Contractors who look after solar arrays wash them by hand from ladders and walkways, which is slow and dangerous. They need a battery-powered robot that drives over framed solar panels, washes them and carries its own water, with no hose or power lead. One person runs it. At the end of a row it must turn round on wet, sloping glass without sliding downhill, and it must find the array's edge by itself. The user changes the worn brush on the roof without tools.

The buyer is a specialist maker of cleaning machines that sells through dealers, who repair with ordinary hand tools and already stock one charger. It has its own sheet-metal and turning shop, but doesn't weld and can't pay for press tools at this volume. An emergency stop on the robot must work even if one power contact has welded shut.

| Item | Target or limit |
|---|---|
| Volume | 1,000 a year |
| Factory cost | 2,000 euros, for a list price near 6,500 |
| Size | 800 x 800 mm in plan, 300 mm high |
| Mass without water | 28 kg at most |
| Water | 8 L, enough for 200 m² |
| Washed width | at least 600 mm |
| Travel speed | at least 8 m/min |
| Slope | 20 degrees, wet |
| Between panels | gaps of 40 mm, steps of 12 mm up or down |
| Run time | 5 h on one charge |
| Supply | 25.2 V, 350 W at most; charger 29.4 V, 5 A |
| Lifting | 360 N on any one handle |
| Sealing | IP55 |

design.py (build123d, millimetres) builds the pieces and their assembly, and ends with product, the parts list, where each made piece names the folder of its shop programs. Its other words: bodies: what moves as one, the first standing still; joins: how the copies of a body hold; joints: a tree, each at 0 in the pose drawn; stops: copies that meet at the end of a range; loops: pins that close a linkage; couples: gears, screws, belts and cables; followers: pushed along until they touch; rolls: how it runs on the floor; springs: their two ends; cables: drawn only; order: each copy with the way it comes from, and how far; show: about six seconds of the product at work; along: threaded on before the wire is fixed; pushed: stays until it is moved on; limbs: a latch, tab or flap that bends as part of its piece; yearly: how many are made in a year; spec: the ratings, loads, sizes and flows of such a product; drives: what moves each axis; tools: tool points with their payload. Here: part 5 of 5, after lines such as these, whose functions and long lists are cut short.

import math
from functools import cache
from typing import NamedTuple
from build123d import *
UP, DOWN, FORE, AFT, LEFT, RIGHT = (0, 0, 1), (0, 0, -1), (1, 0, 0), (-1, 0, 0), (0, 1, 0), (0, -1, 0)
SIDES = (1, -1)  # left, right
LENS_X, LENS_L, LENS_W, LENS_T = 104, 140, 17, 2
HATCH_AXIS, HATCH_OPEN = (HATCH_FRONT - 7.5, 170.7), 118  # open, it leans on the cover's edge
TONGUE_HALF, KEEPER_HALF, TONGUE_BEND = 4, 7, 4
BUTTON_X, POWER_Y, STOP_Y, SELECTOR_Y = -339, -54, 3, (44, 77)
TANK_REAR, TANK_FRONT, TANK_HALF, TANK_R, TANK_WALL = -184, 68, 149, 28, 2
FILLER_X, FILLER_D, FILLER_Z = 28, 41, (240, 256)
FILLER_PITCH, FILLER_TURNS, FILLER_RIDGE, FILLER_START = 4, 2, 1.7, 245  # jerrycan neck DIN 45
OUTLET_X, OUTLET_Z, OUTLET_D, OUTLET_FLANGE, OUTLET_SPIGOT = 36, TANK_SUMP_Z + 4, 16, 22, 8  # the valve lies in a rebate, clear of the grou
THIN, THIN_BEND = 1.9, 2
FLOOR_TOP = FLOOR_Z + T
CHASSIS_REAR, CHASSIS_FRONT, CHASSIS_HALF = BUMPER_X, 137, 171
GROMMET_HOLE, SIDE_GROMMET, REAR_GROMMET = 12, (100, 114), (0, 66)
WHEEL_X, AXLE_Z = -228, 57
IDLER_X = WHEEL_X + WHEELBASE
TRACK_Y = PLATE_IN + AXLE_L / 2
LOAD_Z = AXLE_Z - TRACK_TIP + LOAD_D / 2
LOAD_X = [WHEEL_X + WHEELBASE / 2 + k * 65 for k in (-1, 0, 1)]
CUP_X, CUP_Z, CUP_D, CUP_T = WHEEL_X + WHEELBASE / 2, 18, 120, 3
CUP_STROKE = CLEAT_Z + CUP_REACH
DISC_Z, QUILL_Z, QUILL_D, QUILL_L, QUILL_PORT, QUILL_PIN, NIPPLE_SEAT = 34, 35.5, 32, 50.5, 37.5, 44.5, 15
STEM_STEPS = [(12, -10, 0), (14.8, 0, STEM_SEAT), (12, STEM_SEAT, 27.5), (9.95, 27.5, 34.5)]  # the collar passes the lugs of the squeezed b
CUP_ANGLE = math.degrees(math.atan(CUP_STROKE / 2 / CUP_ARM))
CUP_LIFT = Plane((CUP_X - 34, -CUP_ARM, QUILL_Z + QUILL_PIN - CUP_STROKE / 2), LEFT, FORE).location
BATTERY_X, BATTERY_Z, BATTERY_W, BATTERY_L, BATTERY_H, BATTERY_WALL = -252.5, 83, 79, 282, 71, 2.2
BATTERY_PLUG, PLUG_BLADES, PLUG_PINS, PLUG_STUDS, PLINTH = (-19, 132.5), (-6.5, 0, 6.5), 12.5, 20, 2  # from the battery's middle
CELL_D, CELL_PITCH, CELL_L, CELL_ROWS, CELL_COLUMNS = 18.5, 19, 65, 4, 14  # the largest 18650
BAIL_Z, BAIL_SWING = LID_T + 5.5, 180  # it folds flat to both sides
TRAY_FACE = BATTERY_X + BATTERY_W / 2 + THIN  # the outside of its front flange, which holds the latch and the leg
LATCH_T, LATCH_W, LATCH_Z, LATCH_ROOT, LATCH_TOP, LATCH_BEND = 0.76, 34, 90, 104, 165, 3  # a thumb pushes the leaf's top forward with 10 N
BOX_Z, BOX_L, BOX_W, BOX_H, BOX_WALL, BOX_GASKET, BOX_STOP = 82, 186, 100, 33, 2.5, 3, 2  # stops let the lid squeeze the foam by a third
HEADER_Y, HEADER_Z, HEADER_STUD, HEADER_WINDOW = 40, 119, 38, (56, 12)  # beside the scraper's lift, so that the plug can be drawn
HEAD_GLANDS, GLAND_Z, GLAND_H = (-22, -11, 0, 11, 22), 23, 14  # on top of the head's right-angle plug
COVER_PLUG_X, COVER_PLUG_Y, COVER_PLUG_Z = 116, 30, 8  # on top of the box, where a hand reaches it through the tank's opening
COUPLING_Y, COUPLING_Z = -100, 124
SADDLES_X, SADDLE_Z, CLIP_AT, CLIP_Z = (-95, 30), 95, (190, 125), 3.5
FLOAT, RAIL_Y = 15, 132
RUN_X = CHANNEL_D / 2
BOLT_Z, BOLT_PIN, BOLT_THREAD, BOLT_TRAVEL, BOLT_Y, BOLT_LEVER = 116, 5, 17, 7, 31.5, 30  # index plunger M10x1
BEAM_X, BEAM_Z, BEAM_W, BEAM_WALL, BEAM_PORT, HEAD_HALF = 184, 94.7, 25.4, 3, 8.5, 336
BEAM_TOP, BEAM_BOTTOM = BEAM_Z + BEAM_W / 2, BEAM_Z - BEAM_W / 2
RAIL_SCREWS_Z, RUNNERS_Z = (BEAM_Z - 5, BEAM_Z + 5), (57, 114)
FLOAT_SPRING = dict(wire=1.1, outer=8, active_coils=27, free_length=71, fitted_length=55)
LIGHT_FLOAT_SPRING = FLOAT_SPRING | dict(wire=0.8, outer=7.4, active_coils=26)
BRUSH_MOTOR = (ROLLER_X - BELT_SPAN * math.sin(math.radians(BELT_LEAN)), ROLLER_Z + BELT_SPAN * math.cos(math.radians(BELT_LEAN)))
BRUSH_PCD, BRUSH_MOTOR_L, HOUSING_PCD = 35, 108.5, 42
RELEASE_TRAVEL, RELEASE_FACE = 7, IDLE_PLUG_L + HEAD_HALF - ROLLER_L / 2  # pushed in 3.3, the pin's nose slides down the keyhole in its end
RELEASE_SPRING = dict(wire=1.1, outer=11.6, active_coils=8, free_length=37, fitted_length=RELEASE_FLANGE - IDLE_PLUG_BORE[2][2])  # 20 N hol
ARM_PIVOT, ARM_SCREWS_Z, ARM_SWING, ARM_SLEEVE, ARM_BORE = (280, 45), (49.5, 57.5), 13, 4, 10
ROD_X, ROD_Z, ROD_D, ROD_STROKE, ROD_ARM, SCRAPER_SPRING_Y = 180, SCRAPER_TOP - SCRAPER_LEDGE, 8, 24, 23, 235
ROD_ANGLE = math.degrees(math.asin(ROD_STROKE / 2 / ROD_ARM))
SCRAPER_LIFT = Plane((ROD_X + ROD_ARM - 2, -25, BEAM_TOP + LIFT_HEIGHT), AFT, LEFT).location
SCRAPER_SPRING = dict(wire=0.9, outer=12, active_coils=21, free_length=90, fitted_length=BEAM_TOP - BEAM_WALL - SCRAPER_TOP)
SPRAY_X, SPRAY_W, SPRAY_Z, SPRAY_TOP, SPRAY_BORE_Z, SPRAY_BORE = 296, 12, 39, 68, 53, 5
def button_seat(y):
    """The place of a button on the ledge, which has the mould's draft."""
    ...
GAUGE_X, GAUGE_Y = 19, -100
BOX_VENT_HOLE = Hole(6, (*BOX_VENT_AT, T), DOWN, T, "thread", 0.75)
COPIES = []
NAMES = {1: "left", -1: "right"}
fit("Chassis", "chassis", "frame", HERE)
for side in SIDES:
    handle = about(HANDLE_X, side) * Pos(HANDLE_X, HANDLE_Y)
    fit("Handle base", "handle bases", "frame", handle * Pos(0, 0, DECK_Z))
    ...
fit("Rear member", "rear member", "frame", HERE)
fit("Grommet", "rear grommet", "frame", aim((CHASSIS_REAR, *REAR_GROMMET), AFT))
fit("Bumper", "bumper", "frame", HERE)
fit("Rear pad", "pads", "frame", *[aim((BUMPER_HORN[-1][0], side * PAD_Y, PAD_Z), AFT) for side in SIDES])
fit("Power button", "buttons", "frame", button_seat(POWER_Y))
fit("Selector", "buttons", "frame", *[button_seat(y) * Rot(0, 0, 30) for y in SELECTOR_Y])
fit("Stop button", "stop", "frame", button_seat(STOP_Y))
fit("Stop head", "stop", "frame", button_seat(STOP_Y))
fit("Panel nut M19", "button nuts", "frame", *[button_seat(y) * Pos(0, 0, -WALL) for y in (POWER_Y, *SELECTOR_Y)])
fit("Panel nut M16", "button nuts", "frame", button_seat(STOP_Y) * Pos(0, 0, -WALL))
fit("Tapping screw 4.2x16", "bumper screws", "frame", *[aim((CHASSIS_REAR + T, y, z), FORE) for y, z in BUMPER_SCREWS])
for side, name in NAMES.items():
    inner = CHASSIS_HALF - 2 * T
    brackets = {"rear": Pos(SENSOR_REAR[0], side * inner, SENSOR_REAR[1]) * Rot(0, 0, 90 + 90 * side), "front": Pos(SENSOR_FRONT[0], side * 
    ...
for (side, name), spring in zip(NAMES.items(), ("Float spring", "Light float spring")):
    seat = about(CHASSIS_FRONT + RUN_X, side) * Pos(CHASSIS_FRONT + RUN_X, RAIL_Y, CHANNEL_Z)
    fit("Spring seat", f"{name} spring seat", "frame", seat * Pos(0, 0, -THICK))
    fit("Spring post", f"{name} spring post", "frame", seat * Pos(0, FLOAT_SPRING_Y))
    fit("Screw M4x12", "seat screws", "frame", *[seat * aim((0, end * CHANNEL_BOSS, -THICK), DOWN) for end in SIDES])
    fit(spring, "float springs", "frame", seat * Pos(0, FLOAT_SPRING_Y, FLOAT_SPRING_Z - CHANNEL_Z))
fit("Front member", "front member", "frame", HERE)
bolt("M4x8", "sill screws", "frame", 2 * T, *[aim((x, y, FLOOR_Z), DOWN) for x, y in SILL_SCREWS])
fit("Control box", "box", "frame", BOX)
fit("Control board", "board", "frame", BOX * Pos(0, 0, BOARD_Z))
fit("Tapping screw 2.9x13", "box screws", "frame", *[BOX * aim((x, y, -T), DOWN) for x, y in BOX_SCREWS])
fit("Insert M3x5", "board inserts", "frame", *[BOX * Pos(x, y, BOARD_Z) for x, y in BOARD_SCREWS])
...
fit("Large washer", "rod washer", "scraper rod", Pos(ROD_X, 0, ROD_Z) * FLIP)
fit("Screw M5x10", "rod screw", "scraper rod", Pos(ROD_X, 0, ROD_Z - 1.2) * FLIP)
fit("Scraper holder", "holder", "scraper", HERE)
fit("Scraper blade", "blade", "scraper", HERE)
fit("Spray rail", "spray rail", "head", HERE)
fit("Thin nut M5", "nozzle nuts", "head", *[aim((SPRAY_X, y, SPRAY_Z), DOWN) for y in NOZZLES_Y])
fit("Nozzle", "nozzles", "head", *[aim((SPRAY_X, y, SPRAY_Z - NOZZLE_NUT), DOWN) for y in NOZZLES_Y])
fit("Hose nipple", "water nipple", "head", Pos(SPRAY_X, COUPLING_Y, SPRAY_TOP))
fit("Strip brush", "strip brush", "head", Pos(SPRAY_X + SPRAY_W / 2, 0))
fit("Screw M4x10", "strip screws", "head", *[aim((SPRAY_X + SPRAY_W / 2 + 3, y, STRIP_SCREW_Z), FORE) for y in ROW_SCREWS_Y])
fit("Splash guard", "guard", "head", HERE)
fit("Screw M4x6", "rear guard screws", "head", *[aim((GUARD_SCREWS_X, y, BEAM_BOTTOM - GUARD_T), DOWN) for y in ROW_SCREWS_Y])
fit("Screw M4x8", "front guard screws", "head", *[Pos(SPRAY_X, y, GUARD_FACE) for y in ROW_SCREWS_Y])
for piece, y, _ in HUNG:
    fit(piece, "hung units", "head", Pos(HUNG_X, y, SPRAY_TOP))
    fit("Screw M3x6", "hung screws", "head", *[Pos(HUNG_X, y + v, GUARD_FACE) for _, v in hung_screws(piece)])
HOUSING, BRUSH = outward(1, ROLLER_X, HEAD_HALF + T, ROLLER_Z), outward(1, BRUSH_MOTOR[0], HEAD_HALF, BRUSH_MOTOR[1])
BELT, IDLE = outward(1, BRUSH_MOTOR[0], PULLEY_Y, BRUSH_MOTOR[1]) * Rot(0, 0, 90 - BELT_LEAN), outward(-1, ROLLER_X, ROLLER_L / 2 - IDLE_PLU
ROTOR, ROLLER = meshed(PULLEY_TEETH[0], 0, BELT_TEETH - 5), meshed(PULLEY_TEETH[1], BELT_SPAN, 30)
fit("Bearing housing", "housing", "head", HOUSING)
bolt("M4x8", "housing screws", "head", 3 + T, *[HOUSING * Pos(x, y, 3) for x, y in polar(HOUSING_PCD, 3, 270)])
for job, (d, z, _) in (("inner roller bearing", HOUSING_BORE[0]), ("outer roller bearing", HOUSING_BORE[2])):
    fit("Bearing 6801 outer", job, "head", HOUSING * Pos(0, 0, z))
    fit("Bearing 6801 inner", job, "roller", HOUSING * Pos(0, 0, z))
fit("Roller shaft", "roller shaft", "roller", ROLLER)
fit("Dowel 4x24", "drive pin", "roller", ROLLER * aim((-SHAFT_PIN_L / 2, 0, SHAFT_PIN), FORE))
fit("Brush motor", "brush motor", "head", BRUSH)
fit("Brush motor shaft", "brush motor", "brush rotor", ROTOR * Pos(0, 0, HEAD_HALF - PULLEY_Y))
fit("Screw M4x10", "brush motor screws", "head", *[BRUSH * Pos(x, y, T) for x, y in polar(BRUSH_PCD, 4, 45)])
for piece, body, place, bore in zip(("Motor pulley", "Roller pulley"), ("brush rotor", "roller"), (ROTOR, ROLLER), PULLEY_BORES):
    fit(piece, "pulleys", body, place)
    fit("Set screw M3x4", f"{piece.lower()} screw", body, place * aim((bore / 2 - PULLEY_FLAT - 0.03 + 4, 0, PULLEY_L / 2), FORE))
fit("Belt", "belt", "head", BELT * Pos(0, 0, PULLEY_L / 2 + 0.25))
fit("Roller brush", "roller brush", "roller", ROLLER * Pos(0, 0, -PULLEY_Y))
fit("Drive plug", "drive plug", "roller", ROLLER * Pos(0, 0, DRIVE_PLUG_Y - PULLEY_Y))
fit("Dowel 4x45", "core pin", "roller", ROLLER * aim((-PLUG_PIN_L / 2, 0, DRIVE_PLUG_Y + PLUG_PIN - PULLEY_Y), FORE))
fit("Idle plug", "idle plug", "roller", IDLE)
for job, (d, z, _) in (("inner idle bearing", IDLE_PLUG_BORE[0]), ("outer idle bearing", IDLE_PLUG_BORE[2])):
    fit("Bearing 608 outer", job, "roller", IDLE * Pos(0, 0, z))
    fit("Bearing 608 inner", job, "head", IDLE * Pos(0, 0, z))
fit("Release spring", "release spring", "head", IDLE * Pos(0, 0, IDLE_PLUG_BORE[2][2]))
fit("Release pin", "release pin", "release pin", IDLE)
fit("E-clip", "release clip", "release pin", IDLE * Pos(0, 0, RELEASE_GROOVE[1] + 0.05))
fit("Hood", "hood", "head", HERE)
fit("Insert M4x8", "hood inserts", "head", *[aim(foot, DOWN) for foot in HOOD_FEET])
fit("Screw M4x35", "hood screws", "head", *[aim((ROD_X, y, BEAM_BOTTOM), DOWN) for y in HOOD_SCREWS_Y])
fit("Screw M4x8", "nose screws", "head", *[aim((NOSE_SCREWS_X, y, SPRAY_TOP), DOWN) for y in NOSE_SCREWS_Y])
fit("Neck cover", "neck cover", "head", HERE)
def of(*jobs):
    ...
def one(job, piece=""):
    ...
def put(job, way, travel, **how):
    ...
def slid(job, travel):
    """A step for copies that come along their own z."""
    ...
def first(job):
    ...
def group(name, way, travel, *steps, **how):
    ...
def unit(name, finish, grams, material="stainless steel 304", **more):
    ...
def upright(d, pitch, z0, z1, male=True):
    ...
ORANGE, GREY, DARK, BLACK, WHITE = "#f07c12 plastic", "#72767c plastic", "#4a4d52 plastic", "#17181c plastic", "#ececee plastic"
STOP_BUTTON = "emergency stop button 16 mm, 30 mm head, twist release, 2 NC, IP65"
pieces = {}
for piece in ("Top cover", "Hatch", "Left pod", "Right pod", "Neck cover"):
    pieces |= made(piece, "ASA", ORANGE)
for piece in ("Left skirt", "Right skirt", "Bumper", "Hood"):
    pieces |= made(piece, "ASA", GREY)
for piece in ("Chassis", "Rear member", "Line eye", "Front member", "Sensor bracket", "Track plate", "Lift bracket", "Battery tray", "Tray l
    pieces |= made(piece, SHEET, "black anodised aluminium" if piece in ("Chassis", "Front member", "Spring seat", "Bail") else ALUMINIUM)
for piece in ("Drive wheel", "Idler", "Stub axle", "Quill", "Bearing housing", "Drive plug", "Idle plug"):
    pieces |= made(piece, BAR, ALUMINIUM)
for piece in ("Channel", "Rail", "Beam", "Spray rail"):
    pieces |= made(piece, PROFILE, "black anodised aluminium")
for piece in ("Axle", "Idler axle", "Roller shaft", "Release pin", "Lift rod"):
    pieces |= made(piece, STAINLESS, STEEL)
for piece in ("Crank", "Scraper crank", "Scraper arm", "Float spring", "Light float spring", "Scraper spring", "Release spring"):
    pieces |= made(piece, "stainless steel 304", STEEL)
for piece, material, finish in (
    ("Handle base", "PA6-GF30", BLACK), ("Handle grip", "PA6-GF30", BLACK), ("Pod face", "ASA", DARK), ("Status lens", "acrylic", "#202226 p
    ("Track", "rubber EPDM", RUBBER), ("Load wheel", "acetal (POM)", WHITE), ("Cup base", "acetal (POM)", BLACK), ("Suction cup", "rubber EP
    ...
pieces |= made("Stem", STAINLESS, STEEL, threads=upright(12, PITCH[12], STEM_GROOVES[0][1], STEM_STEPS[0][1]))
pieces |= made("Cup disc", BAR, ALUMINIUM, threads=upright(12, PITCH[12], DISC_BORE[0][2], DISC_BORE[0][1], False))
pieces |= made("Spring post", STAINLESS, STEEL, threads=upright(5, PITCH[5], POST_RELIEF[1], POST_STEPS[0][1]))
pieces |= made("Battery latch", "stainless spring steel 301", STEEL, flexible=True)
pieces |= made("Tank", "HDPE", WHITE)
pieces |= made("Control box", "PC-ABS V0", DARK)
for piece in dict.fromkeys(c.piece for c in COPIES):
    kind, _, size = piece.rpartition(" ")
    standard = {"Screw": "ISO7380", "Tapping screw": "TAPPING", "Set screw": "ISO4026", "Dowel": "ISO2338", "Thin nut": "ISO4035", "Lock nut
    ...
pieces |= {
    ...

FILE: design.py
    "Stop button": unit(STOP_BUTTON, "#7a1020 plastic", 14, "PA6", threads=upright(16, 1, 0, -19)),
    "Stop head": unit(STOP_BUTTON, "#a81428 plastic", 12, "PA6"),
    "Head socket": unit("sealed 35-pole panel header, keyed, 8 A a pole", BLACK, 30, "PBT-GF30"),
    "Head plug": unit("sealed 35-pole latching right-angle plug with five glands, keyed, 8 A a pole", BLACK, 38, "PBT-GF30"),
    "Box plug": unit("sealed 35-pole latching plug, keyed, 8 A a pole", BLACK, 28, "PBT-GF30"),  # each core has its own seal
    "Cover socket": unit("sealed 12-pole in-line socket on a self-adhesive foot, keyed, 2 A a pole", BLACK, 8, "PBT-GF30"),
    "Cover plug": unit("sealed 12-pole latching plug, keyed, 2 A a pole", BLACK, 6, "PBT-GF30"),
    "Box vent": unit("screw-in membrane vent M6x0.75 with seal, IP67", BLACK, 0.5, "PA6", threads=upright(6, BOX_VENT_HOLE.pitch, 0, -5)),
    "Pack vent": unit("pressure relief vent 20 mm, with a breathing membrane that bursts at 0.3 bar, IP67", DARK, 2, "PC-ABS V0"),
    "Box header": unit("sealed 35-pole right-angle board connector (header) with solder pins, keyed, 8 A a pole", BLACK, 45, "PBT-GF30"),
    "Battery plug": unit("battery blade plug, 3 poles, 30 A, with guide pins, IP67 when mated", BLACK, 9, "PBT-GF30 V0"),
    "Battery socket": unit("battery blade socket, 3 poles, 30 A, IP67 when mated", BLACK, 7, "PBT-GF30 V0"),
    "Cell block": unit("lithium cell block 7S8P 18650, 25.2 V 25.6 Ah, with protection board and thermistor", "#3f8f5a plastic", 2800, "PC-ABS V0"),
    "Gauge": unit("battery gauge with sealed charge socket 29.4 V 5 A", DARK, 14, "PC"),
    "Grommet": unit("nylon snap bushing for a 12 mm hole, bore 9.4, panel 3.2", BLACK, 0.4, "PA6"),
    "Wire saddle": unit("self-adhesive nylon wire saddle 37 x 13", BLACK, 2, "PA6"),
    "Cable clip": unit("self-adhesive nylon cable clip 4.5 mm", BLACK, 0.4, "PA6"),
}


def hinge(name, on, moves, at, axis=LEFT, **more):
    return {"name": name, "type": "hinge", "on": on, "moves": moves, "at": list(at), "axis": list(axis), **more}


def slide(name, on, moves, at, limits, **more):
    return {"name": name, "type": "slide", "on": on, "moves": moves, "at": list(at), "axis": list(UP), "range": limits, **more}


def pairs(jobs, other, kind, piece=""):
    return [[c.name, other, kind] for c in COPIES if c.job in jobs.split(", ") and piece in c.piece]

joints = [
    slide("cup lift", "frame", "quill", (CUP_X, 0, QUILL_Z), [-CUP_STROKE, 0]),
    hinge("cup swivel", "quill", "cup", (CUP_X, 0, QUILL_Z), UP),
    hinge("cup crank", "frame", "cup crank", CUP_LIFT.position, FORE, range=[-2 * CUP_ANGLE, 0]),
    slide("head float", "frame", "head", (CHASSIS_FRONT + RUN_X, RAIL_Y, BOLT_Z), [-FLOAT, FLOAT]),  # it sinks where the next panel lies lower; with both locks drawn it lifts right off
    hinge("roller", "head", "roller", ROLLER.position),
    slide("roller release", "head", "release pin", IDLE.position, [0, RELEASE_TRAVEL], axis=list(LEFT)),
    hinge("brush rotor", "head", "brush rotor", BRUSH.position),
    hinge("scraper lift", "head", "scraper", (ARM_PIVOT[0], 0, ARM_PIVOT[1]), range=[-ARM_SWING, 0]),
    slide("scraper rod", "head", "scraper rod", (ROD_X, 0, BEAM_Z), [-ROD_STROKE, 0]),
    hinge("scraper crank", "head", "scraper crank", SCRAPER_LIFT.position, range=[-2 * ROD_ANGLE, 0]),
    hinge("hatch", "frame", "hatch", (HATCH_AXIS[0], 0, HATCH_AXIS[1]), range=[0, HATCH_OPEN], after={"hatch catch": TONGUE_BEND}, holds_by=["Hatch-1", "Top cover-1"]),
    slide("battery", "frame", "battery", BATTERY.position, [0, 120], comes_out=True, after={"hatch catch": TONGUE_BEND, "hatch": HATCH_OPEN, "battery latch": LATCH_BEND}, holds_by="hand"),  # let go, it drops, and the latch snaps over its barbs
    hinge("bail", "battery", "bail", BAIL.position, RIGHT, range=[0, BAIL_SWING], after={"hatch catch": TONGUE_BEND, "hatch": HATCH_OPEN}, holds_by="hand"),
    slide("tank", "frame", "tank", (OUTLET_X, 0, OUTLET_Z), [0, 200], loose=True),
    {"name": "cap", "type": "screw", "on": "tank", "moves": "cap", "at": [FILLER_X, 0, FILLER_Z[1]], "axis": list(UP), "pitch": FILLER_PITCH, "range": [0, 1620], "comes_out": True},
]
couples = [{"follows": "brush rotor", "drive": "roller", "between": ["Motor pulley-1", "Roller pulley-1"], "belt": "Belt-1"}]
drives = [
    {"joint": "roller", "by": of("brush motor"), "rated": 1.1, "peak": 2.2, "speed": 1800},
    {"joint": "cup crank", "by": of("cup motor"), "rated": 1, "peak": 2, "speed": 60},
    {"joint": "scraper crank", "by": of("scraper motor"), "rated": 1, "peak": 2, "speed": 60},
]
joins = [
    *pairs("pads", "Bumper-1", "glue"), *pairs("side grommets", "Chassis-1", "snap"), *pairs("rear grommet", "Rear member-1", "snap"), *pairs("leg grommet", "Tray leg-1", "snap"),
    *pairs("lens, status light, left pod, right pod", "Top cover-1", "glue"), *pairs("left hatch pin, right hatch pin", "Top cover-1", "press"),
    *pairs("left saddles, right saddles", "Chassis-1", "glue"), *pairs("cable clip", "Beam-1", "glue"), *pairs("cover socket", "Control box-1", "glue"),
    *pairs("box", "Front member-1", "glue"),  # bedded on sealant round its window, and over the heads of the socket's studs
    *pairs("left water plug, right water plug, nozzles", "Spray rail-1", "glue"),  # thread sealant
    *pairs("left box header, right box header", "Control box-1", "glue"), *pairs("left box header, right box header", "Control board-1", "solder"),  # bedded on sealant in their notches
    *pairs("lower stem bearing, upper stem bearing", "Quill-1", "press", "outer"), *pairs("lower stem bearing, upper stem bearing", "Stem-1", "press", "inner"),  # push fits between shoulders and circlips
    *pairs("shaft circlip, o-ring, disc seal", "Stem-1", "snap"), *pairs("bore circlip", "Quill-1", "snap"), *pairs("cup pin", "Quill-1", "press"), *pairs("cup", "Cup disc-1", "glue"),
    *pairs("inner roller bearing, outer roller bearing", "Bearing housing-1", "press", "outer"), *pairs("inner roller bearing, outer roller bearing", "Roller shaft-1", "press", "inner"),
    *pairs("drive pin", "Roller shaft-1", "press"), *pairs("drive plug, idle plug", "Roller brush-1", "press"), *pairs("core pin", "Drive plug-1", "press"),
    *pairs("inner idle bearing, outer idle bearing", "Idle plug-1", "press", "outer"), *pairs("release clip", "Release pin-1", "snap"),
    *pairs("upper bush, lower bush", "Beam-1", "press"), *pairs("scraper pin", "Scraper crank-1", "press"),
    *pairs("cell block", "Battery case-1", "glue"), *pairs("left bail pin, right bail pin", "Battery lid-1", "press"),  # the cells are bedded in silicone
    *pairs("battery socket", "Battery case-1", "glue"), *pairs("battery lid", "Battery case-1", "weld"), *pairs("gauge, pack vent", "Battery lid-1", "glue"),  # the pack is sealed, and changed as a whole
    *pairs("tank valve", "Tank-1", "weld"), *pairs("neck cover", "Hood-1", "snap"),
    *pairs("head plug", "Head socket-1", "press"), *pairs("cover plug", "Cover socket-1", "press"),  # latches hold them
    *pairs("hood inserts", "Hood-1", "press"), *pairs("board inserts", "Control box-1", "press"),  # set with heat
]
CLINCHED = {
    "Chassis-1": ["cup base", "unit", "filter", "leg", "well", "skirt", "left rear bracket", "right rear bracket", "left rear member", "right rear member"],
    "Rear member-1": ["tray", "eye"], "Front member-1": ["sill", "left front member", "right front member"],
    one("left outer plate"): ["left front bracket"], one("right outer plate"): ["right front bracket"], one("left end plate"): ["housing", "left pivot"], one("right end plate"): ["right pivot"],
}
joins += [join for sheet, jobs in CLINCHED.items() for job in jobs for join in pairs(f"{job} screws nuts", sheet, "press")] + pairs("plug studs, latch studs", "Battery tray-1", "press") + pairs("socket studs", "Front member-1", "press")
for side, name in NAMES.items():
    joints += [hinge(f"{name} track", "frame", f"{name} drive", (WHEEL_X, side * TRACK_Y, AXLE_Z)), hinge(f"{name} idler", "frame", f"{name} idler", (IDLER_X, side * TRACK_Y, AXLE_Z))]
    joints += [slide(f"{name} lock", "frame", f"{name} lock", (CHASSIS_FRONT + RUN_X, side * RAIL_Y, BOLT_Z), [0, BOLT_TRAVEL], axis=[0, side, 0], holds_by=of(f"{name} plunger"))]
    joints += [hinge(f"{name} load wheel {k}", "frame", f"{name} load wheel {k}", (x, side * TRACK_Y, LOAD_Z)) for k, x in enumerate(LOAD_X, 1)]
    joints += [hinge(f"{name} runner {k}", "head", f"{name} runner {k}", (CHASSIS_FRONT + RUN_X, side * RAIL_Y, z)) for k, z in enumerate(RUNNERS_Z, 1)]
    couples += [{"follows": f"{name} idler", "drive": f"{name} track", "between": of(f"{name} idler") + of(f"{name} wheel"), "belt": one(f"{name} track belt")}]
    couples += [{"follows": f"{name} load wheel {k}", "drive": f"{name} track", "between": [wheel, one(f"{name} wheel")], "belt": one(f"{name} track belt")} for k, wheel in enumerate(of(f"{name} outer load wheels"), 1)]
    drives += [{"joint": f"{name} track", "by": of(f"{name} motor"), "rated": 10, "peak": 14, "speed": 169, "brake": True}]
    joins += pairs(f"{name} wheel bearing", one(f"{name} wheel"), "press", "outer") + pairs(f"{name} wheel bearing", one(f"{name} stub"), "press", "inner")  # the standing inner rings, here and below, are push fits against shoulders
    joins += pairs(f"{name} inner idler bearing, {name} outer idler bearing", one(f"{name} idler"), "press", "outer") + pairs(f"{name} inner idler bearing, {name} outer idler bearing", one(f"{name} idler axle"), "press", "inner")
    joins += pairs(f"{name} track", one(f"{name} track belt"), "overmould") + pairs(f"{name} key", one(f"{name} motor", "shaft"), "press") + pairs(f"{name} pod face", one(f"{name} pod"), "glue") + pairs(f"{name} camera", one(f"{name} pod face"), "glue")
    joins += pairs(f"{name} arm bush", one(f"{name} arm"), "press") + pairs(f"{name} box plug", one(f"{name} box header"), "press")  # a latch holds the plug


def clinched(sheet):
    """A sheet, and its nuts."""
    return [{"put": [sheet]}, *[slid(f"{job} screws nuts", 5) for job in CLINCHED[sheet]]]


def track_steps(side, name):
    out, back = (0, side, 0), (0, -side, 0)
    return [
        *group(f"{name} motor plate", out, 160, first(f"{name} inner plate"), put(f"{name} motor", back, 45), slid(f"{name} motor screws", 12), put(f"{name} key", FORE, 6)),
        put(f"{name} axles", out, 20), slid(f"{name} inner axle screws", 18), put(f"{name} inner load wheels", out, 68),
        *group(f"{name} running gear", out, 75,  # the rib can't be slid over the wheels' teeth, so the track goes on and comes off with both wheels in it
               *group(f"{name} drive wheel", out, 45, first(f"{name} wheel"), put(f"{name} wheel bearing", out, 10), put(f"{name} stub", out, 12)),
               *group(f"{name} idler wheel", out, 30, first(f"{name} idler"), put(f"{name} inner idler bearing", back, 10), put(f"{name} outer idler bearing", out, 10), put(f"{name} idler axle", out, 90), put(f"{name} inner spacer", back, 30), put(f"{name} outer spacer", out, 30)),
               {"group": f"{name} belt", "steps": [first(f"{name} track belt"), {"put": of(f"{name} track"), "in_place": "poured"}]},  # the tread is pressed and cured on the belt
               {"put": [f"@{name} belt"], "in_place": "wound"}),  # opened to a ring and laid round the loose wheels
        put(f"{name} outer load wheels", out, 38), *group(f"{name} outer side", out, 35, *clinched(one(f"{name} outer plate"))),
        slid(f"{name} outer axle screws", 18), slid(f"{name} stub washers", 3), slid(f"{name} stub screws", 10),
    ]


def lift_steps(lift, *more):
    way = list(Plane(CUP_LIFT if lift == "cup" else SCRAPER_LIFT).z_dir * -1)
    return [*group(f"{lift} drive", way, 12, first(f"{lift} bracket"), put(f"{lift} motor", way, 18), slid(f"{lift} motor screws", 8), slid(f"{lift} crank", 9), slid(f"{lift} set screw", 8), *more), slid(f"{lift} bracket screws", 14)]


def rail_steps(name):
    return group(f"{name} guide", AFT, 10, first(f"{name} rail"), slid(f"{name} runner washers", 3), *[slid(f"{name} runner {k}", 8) for k in (1, 2)], slid(f"{name} runner screws", 14))


def arm_steps(side, name):
    out = (0, side, 0)
    return [put(f"{name} sleeve", out, 6), *group(f"{name} swing arm", out, 20, first(f"{name} arm"), slid(f"{name} arm bush", 4)), slid(f"{name} arm screws", 12), slid(f"{name} pivot screws", 12)]


def pod_steps(name):
    mouth = slid(f"{name} pod face", 0)["from"]
    return group(f"{name} pod unit", UP, 25, first(f"{name} pod"), *group(f"{name} pod insert", DOWN, 60, first(f"{name} pod face"), put(f"{name} camera", [-v for v in mouth], 5)))


BOLTS_DRAWN = {f"Plunger-{n}": [0, side * BOLT_TRAVEL, 0] for n, side in enumerate(SIDES, 1)}
order = [
    *clinched("Chassis-1"), *[{"put": [name], "from": (0, side, 0), "travel": 10} for name, side in zip(of("side grommets"), SIDES)],
    put("handle bases", UP, 10), put("handle grips", UP, 10), slid("handle screws", 35),
    *group("rear end", AFT, 45, *clinched("Rear member-1"), put("rear grommet", AFT, 10), put("line eye", AFT, 10), slid("eye screws", 12),
           *group("button ledge", AFT, 40, first("bumper"), put("pads", AFT, 5), slid("buttons", 22), slid("stop", 22), {"put": of("button nuts"), "path": [[0, 0, -16.5], [60, 0, 0]]}), slid("bumper screws", 18)),
    put("rear brackets", UP, 120), *[slid(f"{name} rear {job} screws", 12) for name in NAMES.values() for job in ("bracket", "member")], put("rear sensors", UP, 15), put("rear sensor nuts", DOWN, 25),
    *track_steps(1, "left"), *track_steps(-1, "right"), put("inner lock nuts", UP, 120), put("left lock nut", LEFT, 30), put("right lock nut", RIGHT, 30), slid("tension screws", 32),
    *[{"put": [name], "from": (0, side, 0), "travel": 10} for name, side in zip(of("front brackets"), SIDES)], *[slid(f"{name} front bracket screws", 10) for name in NAMES.values()], put("front sensors", UP, 15), put("front sensor nuts", DOWN, 12),
    put("filters", UP, 115), slid("filter screws", 115),
    *group("front end", FORE, 50, *clinched("Front member-1"), put("socket studs", AFT, 12), put("channels", FORE, 10), slid("channel screws", 12), put("coupling", FORE, 22), put("coupling nut", AFT, 18),
           *[step for name in NAMES.values() for step in group(f"{name} spring foot", DOWN, 45, first(f"{name} spring seat"), put(f"{name} spring post", UP, 12))], slid("seat screws", 14),
           *[step for side, name in NAMES.items() for step in group(f"{name} head lock", (0, side, 0), 16, first(f"{name} plunger nut"), slid(f"{name} plunger", 22))],
           *group("box unit", AFT, 10, first("box"), slid("board inserts", 30)), slid("box screws", 15), *group("board unit", AFT, 30, first("board"), put("left box header", AFT, 5), put("right box header", AFT, 5)), slid("board screws", 30),
           put("gasket", AFT, 5), put("box lid", AFT, 5), slid("lid screws", 15), slid("box vent", 7), put("cover socket", UP, 5), put("head socket", FORE, 10), slid("socket nuts", 15)),
    *[slid(f"{name} front member screws", 10) for name in NAMES.values()], slid("sill screws", 10), slid("left box plug", 12), slid("right box plug", 12),
    *group("suction unit", UP, 120, first("cup base"),
           *group("slider", UP, 68, first("quill"), *group("spindle", DOWN, 35, first("stem"), put("lower stem bearing", UP, 32), put("stem spacer", UP, 26), put("quill spacer", UP, 26), put("upper stem bearing", UP, 18), put("shaft circlip", UP, 12), put("o-ring", UP, 8), put("disc seal", DOWN, 14)),
                  put("bore circlip", DOWN, 20), put("cup pin", AFT, 40), slid("air nipple", 7)),
           *group("cup and disc", DOWN, 14, first("disc"), put("cup", DOWN, 10)), *lift_steps("cup")),
    slid("cup base screws", 115), put("units", UP, 115), slid("unit screws", 115),
    *group("battery dock", UP, 115, first("tray"), put("plug studs", UP, 12), put("latch studs", AFT, 12), put("battery plug", DOWN, 14), put("plug nuts", DOWN, 8),
           put("latch", FORE, 10), put("leg", FORE, 10), put("leg grommet", FORE, 10), slid("latch nuts", 8)),
    slid("tray screws", 10), slid("leg screws", 145),
    slid("left saddles", 5), slid("right saddles", 5), put("well", UP, 120), slid("well screws", 10), put("skirts", UP, 170), slid("skirt screws", 10),
    *group("battery pack", UP, 85, first("battery case"), put("battery socket", UP, 70), put("cell block", UP, 70), *group("pack lid", UP, 5, first("battery lid"), put("gauge", UP, 14), put("pack vent", UP, 5), put("bail", UP, 12), slid("left bail pin", 14), slid("right bail pin", 14))),
    *group("cover unit", UP, 60, first("cover"), put("lens", UP, 4), put("status light", DOWN, 6), {"put": of("hatch"), "path": [[0.55, 0, 0.6], [0, 0, 30]]}, put("left hatch pin", RIGHT, 14), put("right hatch pin", LEFT, 14), *pod_steps("left"), *pod_steps("right")),
    slid("cover screws", 18), {"put": of("cover plug"), "path": [[0, -11, 0], [0, 0, 12], [-75, 0, 0], [0, 0, 45]]}, put("float springs", UP, 110, aside=BOLTS_DRAWN),
    *group("brush head", UP, 130, first("beam"), *rail_steps("left"), *rail_steps("right"), slid("rail screws", 37), put("cable clip", UP, 5), put("upper bush", UP, 7), put("lower bush", DOWN, 7),
           *group("guard unit", DOWN, 30, first("guard"),
                  *group("spray bar", DOWN, 16, first("spray rail"), slid("left water plug", 23), slid("right water plug", 23), slid("nozzle nuts", 4), slid("nozzles", 10), slid("water nipple", 7), put("strip brush", FORE, 5), slid("strip screws", 12)),
                  slid("front guard screws", 10), put("hung units", DOWN, 6), slid("hung screws", 8)),
           slid("rear guard screws", 8), put("lift rod", UP, 55), put("scraper springs", DOWN, 45),
           *group("scraper bar", DOWN, 10, first("holder"), put("blade", LEFT, 690), slid("spring screws", 8)), slid("rod washer", 3), slid("rod screw", 12), *lift_steps("scraper", slid("scraper pin", 6)),
           *group("drive side", LEFT, 130, *clinched(one("left end plate")), put("brush motor", RIGHT, 22), slid("brush motor screws", 12),
                  *group("roller bearing", LEFT, 45, first("housing"), put("inner roller bearing", RIGHT, 7), put("roller shaft", RIGHT, 36), put("outer roller bearing", LEFT, 20), slid("drive pin", 20)), slid("housing screws", 10)),  # a sleeve backs the first inner ring; the second bearing is pressed by both rings
           slid("left end screws", 18), *arm_steps(1, "left"), put("pulleys", LEFT, 15), slid("motor pulley screw", 8), slid("roller pulley screw", 8), {"put": of("belt"), "in_place": "wound"},  # the belt is endless, and goes on with its pulleys
           *group("roller unit", RIGHT, 40, first("roller brush"), put("drive plug", LEFT, 52), slid("core pin", 50),
                  *group("movable bearing", RIGHT, 58, first("idle plug"), put("inner idle bearing", LEFT, 9), put("outer idle bearing", RIGHT, 30), put("release spring", RIGHT, 24), put("release pin", RIGHT, 60), put("release clip", AFT, 10))),
           *group("idle side", RIGHT, 14, *clinched(one("right end plate"))), slid("right end screws", 18), *arm_steps(-1, "right"),
           *group("hood unit", UP, 150, first("hood"), slid("hood inserts", 10)), slid("hood screws", 40), slid("nose screws", 10), aside=BOLTS_DRAWN),
    {"put": of("head plug"), "path": [[9.5, 0, 0], [0, 0, 60]]}, put("neck cover", UP, 14),
    *group("water tank", UP, 150, first("tank"), put("tank valve", DOWN, 30), put("cap", UP, 20, lead=FILLER_PITCH, at=[FILLER_X, 0, FILLER_Z[1]])),
]


def lead(d, finish, *route, on="frame"):
    """A cable or hose round corners of three diameters' radius. A body's name in the route: it carries the points that follow."""
    spots = []
    for item in route:
        on, spots = (item, spots) if isinstance(item, str) else (on, spots + [(on, Vector(item))])
    ways = [(b - a).normalized() for (_, a), (_, b) in zip(spots, spots[1:])]
    through = [(*spots[0], ways[0])]
    for (body, corner), a, b in zip(spots[1:], ways, ways[1:]):
        reach = 3.1 * d * math.tan(math.radians(a.get_angle(b)) / 2)
        through += [(body, corner - a * reach, a), (body, corner + b * reach, b)]
    return {"d": d, "finish": finish, "through": [[body, [round(v, 2) for v in at], [round(v, 3) for v in way]] for body, at, way in through + [(*spots[-1], ways[-1])]]}


def from_plug(side, z, y, dx=0):
    """Straight out of the back of one of the box's two plugs."""
    x, face, _ = spot("Box plug", 0, 0, 25, n=1 + (side < 0))
    return (x + dx, face, z), (x + dx, side * y, z)


def from_gland(n):
    """Up out of the head's plug."""
    return spot("Head plug", HEAD_GLANDS[n], GLAND_H, GLAND_Z), spot("Head plug", HEAD_GLANDS[n], NECK_Z + 2 - HEADER_Z, GLAND_Z)


def from_cover_plug(u, *reach):
    """Points in line behind the cover's plug or, against its axis, behind its socket."""
    return [spot("Cover plug", u, COVER_PLUG_Z, z) for z in (14 if reach[0] > 0 else -24, *reach)]


def spot(piece, *at, n=1):
    """A point of a copy, given in its piece's coordinates."""
    return tuple((next(c.place for c in COPIES if c.name == f"{piece}-{n}") * Pos(*at)).position)


# Supply. The pack (25.2 V, with its own protection board) feeds the board's 15 A fuse through two twin 1.25 mm2 wires, on two poles of the left plug each.
# Motor rail, 25.2 V, 13 A at peak, behind two relays in series, each with its coil on its own contact of the stop button. A small third relay, on the second one's contact of the button,
# charges the rail through 47 ohms and a 0.25 A fuse, and opens again. The processor reads the rail before and after the second, and so finds a welded contact at each start. On this rail hang:
#   each track motor (3.5 A at peak) and the brush motor (2.1 A, 4.2 at peak), with their own drivers, by a 5 A fuse and a 6-core cable each (speed, direction, brake release, Hall pulses);
#   cup motor and scraper motor (limited to 1 A, with encoders), water pump (0.4 A; its flow switch tells an empty tank) and vacuum pump (0.35 A, with its pressure signal; both limited to 2 A) by a DRV8871 each;
#   valve (0.13 A) and head lamp (0.2 A) by a 0.5 A fuse and a MOSFET each, whose gates a buffer drives with 5 V.
# Logic rail, 25.2 V, 0.8 A, behind a 2 A fuse and the latch that the power button sets: by a 0.5 A fuse the four edge sensors, the head's two front sensors, the status light and the relays' coils;
#   a converter gives 5 V, 2.5 A to the computer, which feeds both cameras, and 3.3 V to the processor. The buttons share one 8-core cable.
#   A diode and a 0.2 A fuse part the 5 V of encoders and switches from the board's own. Each input has a pull-up, a divider, a filter and a clamp; the motors' signals leave by open collectors.
# All leads reach the board through the box's two sealed plugs; those of the head through its own, and its water through the coupling. Those of the cover's cameras and light have one plug.
WIRE, HOSE = "black rubber", "#dfe6ea plastic"
WAY_Y, WAY_Z, BAY_X, REAR_WAY_X, NECK_Z = 157, 41, 83, -195, 146  # the ways beside, under, before, behind and over the tank well
PLUG_X, PLUG_Y = BATTERY_X + BATTERY_PLUG[0], BATTERY_PLUG[1]
cables = [
    lead(3.6, finish, *from_plug(1, z, WAY_Y, 4), (x, WAY_Y, z), (x, WAY_Y, 58), (x, PLUG_Y, 58), (x, PLUG_Y, BATTERY_Z - THIN - 3.2))
    for finish, x, z in (("#c0281e plastic", PLUG_X + PLUG_BLADES[1], 106), (WIRE, PLUG_X + PLUG_BLADES[2], 102))
]
for finish, y, x in (("#c0281e plastic", PLUG_Y - 2, GAUGE_X - 2), (WIRE, PLUG_Y + 1.5, GAUGE_X + 2)):  # inside the pack: from the cell block to its socket and its gauge
    cables += [
        lead(2.8, finish, *[spot("Cell block", *at) for at in ((BATTERY_PLUG[0] + 15.5, y, 7), (CELL_L / 2 - 1, y, 7), (CELL_L / 2 - 1, y, 18))], on="battery"),
        lead(1.5, finish, spot("Cell block", x, GAUGE_Y + 5, BATTERY_H - 1.2), spot("Gauge", x, GAUGE_Y + 5, 3), on="battery"),
    ]
for side, name in NAMES.items():
    rear, front, socket = spot("Edge sensor", 0, -3, 24, n=2 - side), spot("Edge sensor", 0, 0, 26, n=3 - side), (127 + side * 17, 36)
    cables += [
        lead(5, WIRE, *from_plug(side, 85, WAY_Y), (-192, side * WAY_Y, 85), (-192, side * 40, 84), (WHEEL_X + 16.8, side * 40, AXLE_Z + 12.6)),
        lead(3, WIRE, *from_plug(side, 80.5, WAY_Y + 5, 4), (rear[0], side * (WAY_Y + 5), 88), (rear[0], side * (WAY_Y + 5), rear[2]), rear),
        lead(3, WIRE, *from_plug(side, 106, 128, -2), (SIDE_GROMMET[0], side * 146, SIDE_GROMMET[1]), (SIDE_GROMMET[0], side * 185, SIDE_GROMMET[1]), (95, side * 215, 122), (*front[:2], 119), front),
        lead(3, WIRE, spot("Camera", 0, 22, -9, n=1 + (side < 0)), spot("Camera", 0, 22, -21, n=1 + (side < 0)), (BAY_X, side * 230, NECK_Z), (BAY_X, side * 38 - 40, NECK_Z), *from_cover_plug(-4 - 4 * side, 46 - 14 * side)[::-1]),
        lead(3, WIRE, *from_cover_plug(4 * side - 4, -62 - 12 * side), (BAY_X, socket[0], NECK_Z - 6), (BAY_X, *socket), (spot("Computer", 55, 0, 0)[0], *socket)),
    ]
cables += [
    lead(3, WIRE, *from_plug(1, 110, 132, 6), *from_cover_plug(8, -102)[::-1]),
    lead(3, WIRE, *from_cover_plug(8, 120), spot("Status light", LENS_X, -90, -4), spot("Status light", LENS_X, -72, -2)),
    lead(4.5, WIRE, *from_plug(1, 66, 134), (90, 134, WAY_Z), spot("Computer", 55, 12, WAY_Z - FLOOR_TOP)),
    lead(3, WIRE, *from_plug(-1, 54, 137), (95, -139, WAY_Z), (60, -142, WAY_Z), spot("Water pump", 42, 0, WAY_Z - FLOOR_TOP)),
    lead(3, WIRE, *from_plug(-1, 58, 132, -4), (90, -132, WAY_Z), (30, -106, WAY_Z), spot("Vacuum pump", 34, 0, WAY_Z - FLOOR_TOP)),
    lead(3, WIRE, *from_plug(-1, 64, 128, 2), (88, -124, WAY_Z), (64, -114, WAY_Z), (50, -86, WAY_Z), (0, -86, WAY_Z), (-30, -86, 29), (-158, -86, 29), spot("Valve", 20, 0, 10), spot("Valve", 10, 0, 10)),
    lead(4, WIRE, *from_plug(-1, 79.5, WAY_Y, -2), (-70, -WAY_Y, 79), (-70, -118, 74), spot("Lift motor", -98, 0, -12.5), spot("Lift motor", -70.5, 0, -12.5)),
    lead(4.5, WIRE, *from_plug(1, 96, WAY_Y), (REAR_WAY_X, WAY_Y, 96), (REAR_WAY_X, 0, 96), (REAR_WAY_X, *REAR_GROMMET), (-312, *REAR_GROMMET), spot("Stop button", 0, 0, -31), spot("Stop button", 0, 0, -19)),
    *[lead(2, WIRE, *[tuple((button_seat(y) * Pos(0, 0, z)).position) for y, z in ((a, -18), (a, -29), (b, -29), (b, -18))])
      for a, b in ((POWER_Y, STOP_Y - 5), (SELECTOR_Y[0] - 4, STOP_Y + 5), (SELECTOR_Y[1], SELECTOR_Y[0] + 4))],
    lead(2, WIRE, spot("Control board", -HEADER_Y, HEADER_Z - BOX_Z, 0), spot("Head socket", 0, 0, 0)),  # the header's 20-way flat tail
    lead(4, WIRE, *from_gland(1), "head", (215, 29, 135), (290, 20, 124), spot("Lift motor", -86, 0, -12.5, n=2), spot("Lift motor", -70.5, 0, -12.5, n=2)),
    lead(3, WIRE, *from_gland(2), "head", (215, 40, 135), (296, 28, 114), spot("Head lamp", 0, 0, 18), spot("Head lamp", 0, 0, 4)),
    lead(3, WIRE, *from_gland(3), "head", (215, 51, 135), (285, 190, 108), spot("Front sensor", 0, 0, 18), spot("Front sensor", 0, 0, 4)),
    lead(3, WIRE, *from_gland(0), "head", (215, 18, 135), (268, 10, 106), (268, -150, 106), (290, -195, 108), spot("Front sensor", 0, 0, 18, n=2), spot("Front sensor", 0, 0, 4, n=2)),
    lead(4.5, WIRE, *from_gland(4), "head", (205, 62, 139), (CLIP_AT[0], 102, BEAM_TOP + CLIP_Z), (CLIP_AT[0], 148, BEAM_TOP + CLIP_Z), (BRUSH_MOTOR[0], 195, BRUSH_MOTOR[1]), spot("Brush motor", 0, 0, -BRUSH_MOTOR_L)),
    lead(6, HOSE, spot("Tank socket", 0, -24, 7), (OUTLET_X, -133, 32), spot("Water pump", 70, 9, 12), spot("Water pump", 51, 9, 12)),
    lead(6, HOSE, spot("Water pump", 51, -9, 12), spot("Water filter", 0, -51, 12), spot("Water filter", 0, -20, 12)),

    lead(6, HOSE, spot("Water filter", 0, 0, 56), spot("Water filter", 0, 0, COUPLING_Z - FLOOR_TOP), spot("Water coupling", 0, 0, -19)),
    lead(6, HOSE, spot("Water coupling", 0, 0, 20), spot("Water coupling", 0, 0, 26), "head", (200, COUPLING_Y, 142), (SPRAY_X, COUPLING_Y, 130), spot("Hose nipple", 0, 0, 13, n=2)),
    lead(6, HOSE, "quill", spot("Hose nipple", 0, 0, 13), spot("Hose nipple", 0, 0, 20), "frame", (CUP_X, 76, 62), spot("Water trap", 40, 30, 34), spot("Water trap", 16, 12, 34)),  # the trap comes first, and keeps the valve dry
    lead(6, HOSE, spot("Water trap", 0, -20, 34), spot("Water trap", 0, -30, 34), spot("Valve", 0, 27, 11), spot("Valve", 0, 17, 11)),
    lead(6, HOSE, spot("Valve", 0, -17, 11), spot("Valve", 0, -38, 11), spot("Valve", 0, -38, 65), spot("Vacuum pump", 20, 0, 65), spot("Vacuum pump", 20, 0, 42)),
]


def sprung(piece, spring, foot, head, n=1):
    return {"copy": f"{piece}-{n}", "from": [foot, list(spot(piece, 0, 0, 0, n=n))], "to": [head, list(spot(piece, 0, 0, spring["fitted_length"], n=n))]}


BLADE_DOWN, CUP_DOWN, CUP_UP = -45, -58, -1  # the cranks' angles at which blade and cup are pressed onto flat glass, and at which the cup is just short of its stop
product = {
    "name": "Solar panel cleaning robot",
    "yearly": 1000,
    "pieces": pieces,
    "bodies": {body: [c.name for c in COPIES if c.body == body] for body in dict.fromkeys(c.body for c in COPIES)},
    "joins": joins,
    "joints": joints,
    "stops": [
        {"joint": "cup lift", "at": 0, "between": ["Cup disc-1", "Cup base-1"]}, {"joint": "cup lift", "at": -CUP_STROKE, "between": [one("cup pin"), "Cup base-1"]},
        {"joint": "scraper rod", "at": -ROD_STROKE, "between": ["Lift rod-1", one("upper bush")]}, {"joint": "scraper lift", "at": 0, "between": ["Scraper holder-1", "End plate-1"]},
        {"joint": "roller release", "at": 0, "between": ["Release pin-1", "Idle end plate-1"]}, {"joint": "roller release", "at": RELEASE_TRAVEL, "between": ["Release pin-1", one("outer idle bearing", "inner")]},
        *[{"joint": "head float", "at": end * FLOAT, "between": ["Rail-1", "Plunger-1"]} for end in SIDES],
        *[{"joint": "hatch", "at": end, "between": ["Hatch-1", "Top cover-1"]} for end in (0, HATCH_OPEN)], {"joint": "battery", "at": 0, "between": ["Battery case-1", "Battery tray-1"]},
        *[{"joint": "bail", "at": end, "between": ["Bail-1", "Battery lid-1"]} for end in (0, BAIL_SWING)],
    ],
    "loops": [{"between": ["scraper rod", "scraper crank"], "type": "slot", "at": list(spot("Dowel 4x14", 0, 0, 12)), "axis": list(LEFT), "along": list(FORE)}],
    "followers": [{"joint": "cup lift", "between": [one("cup pin"), "Crank-1"], "pushed": True}, {"joint": "scraper lift", "between": ["Scraper holder-1", one("rod washer")], "toward": -1}],
    "limbs": [
        {"name": "hatch catch", "of": "Hatch-1", "box": [[-301, -6, 132], [-296, 6, 150.5]], "at": [-299.05, 0, 151], "axis": list(RIGHT), "range": [0, TONGUE_BEND]},  # its ramp lets go at a pull of about 15 N on the tab
        {"name": "battery latch", "of": "Battery latch-1", "box": [[-LATCH_W, LATCH_ROOT + 0.5, -1], [LATCH_W, LATCH_TOP + 1, 2]], "at": [TRAY_FACE + LATCH_T / 2, 0, LATCH_ROOT], "axis": list(LEFT), "range": [0, LATCH_BEND]},
    ],
    "couples": couples,
    "drives": drives,
    "tools": [{"on": "Tank-1", "at": [(TANK_REAR + TANK_FRONT) / 2, 0, 125], "payload_kg": 8}],
    "springs": [
        sprung("Float spring", FLOAT_SPRING, "frame", "head"), sprung("Light float spring", LIGHT_FLOAT_SPRING, "frame", "head"),
        *[sprung("Scraper spring", SCRAPER_SPRING, "scraper", "head", n) for n in (1, 2)],
        sprung("Release spring", RELEASE_SPRING, "head", "release pin"),
    ],
    "rolls": {"along": list(FORE), "wheels": [[f"{name} track", one(f"{name} wheel")] for name in NAMES.values()]},
    "cables": cables,
    "order": order,
    "show": [
        {"move": {"scraper crank": BLADE_DOWN}, "seconds": 0.6},
        {"move": {"roll": 300, "roller": 1440}, "seconds": 2, "steady": True},
        {"move": {"scraper crank": 0, "cup crank": CUP_DOWN}, "seconds": 0.8},
        {"move": {"cup swivel": 90}, "seconds": 0.6},
        {"move": {"cup crank": CUP_UP}, "seconds": 0.6},
        {"move": {"hatch catch": TONGUE_BEND}, "seconds": 0.1},
        {"move": {"head float": 12, "hatch": HATCH_OPEN}, "seconds": 0.9},
        {"move": {"head float": 0, "hatch": 0}, "seconds": 0.9},
        {"move": {"hatch catch": 0}, "seconds": 0.1},
    ],
    "spec": {
        "size": [720, 720, None], "grams": 28000, "volts": 25.2, "watts": 350, "ip": 55,
        "loads": [{"on": "Handle grip-1", "newtons": 360, "way": list(UP)}],  # all of the filled robot on one handle
        "flows": [
            {"of": "water", "bar": 2, "in": list(spot("Hose nipple", 0, 0, 11, n=2)), "out": list(spot("Nozzle", 0, 0, 1, n=2)), "bore": 2},
            {"of": "air", "bar": 0.6, "in": list(spot("Stem", 0, 0, STEM_STEPS[0][1] + 2)), "out": list(spot("Hose nipple", 0, 0, 11)), "bore": 2},  # the pressure is a vacuum
        ],
    },
}
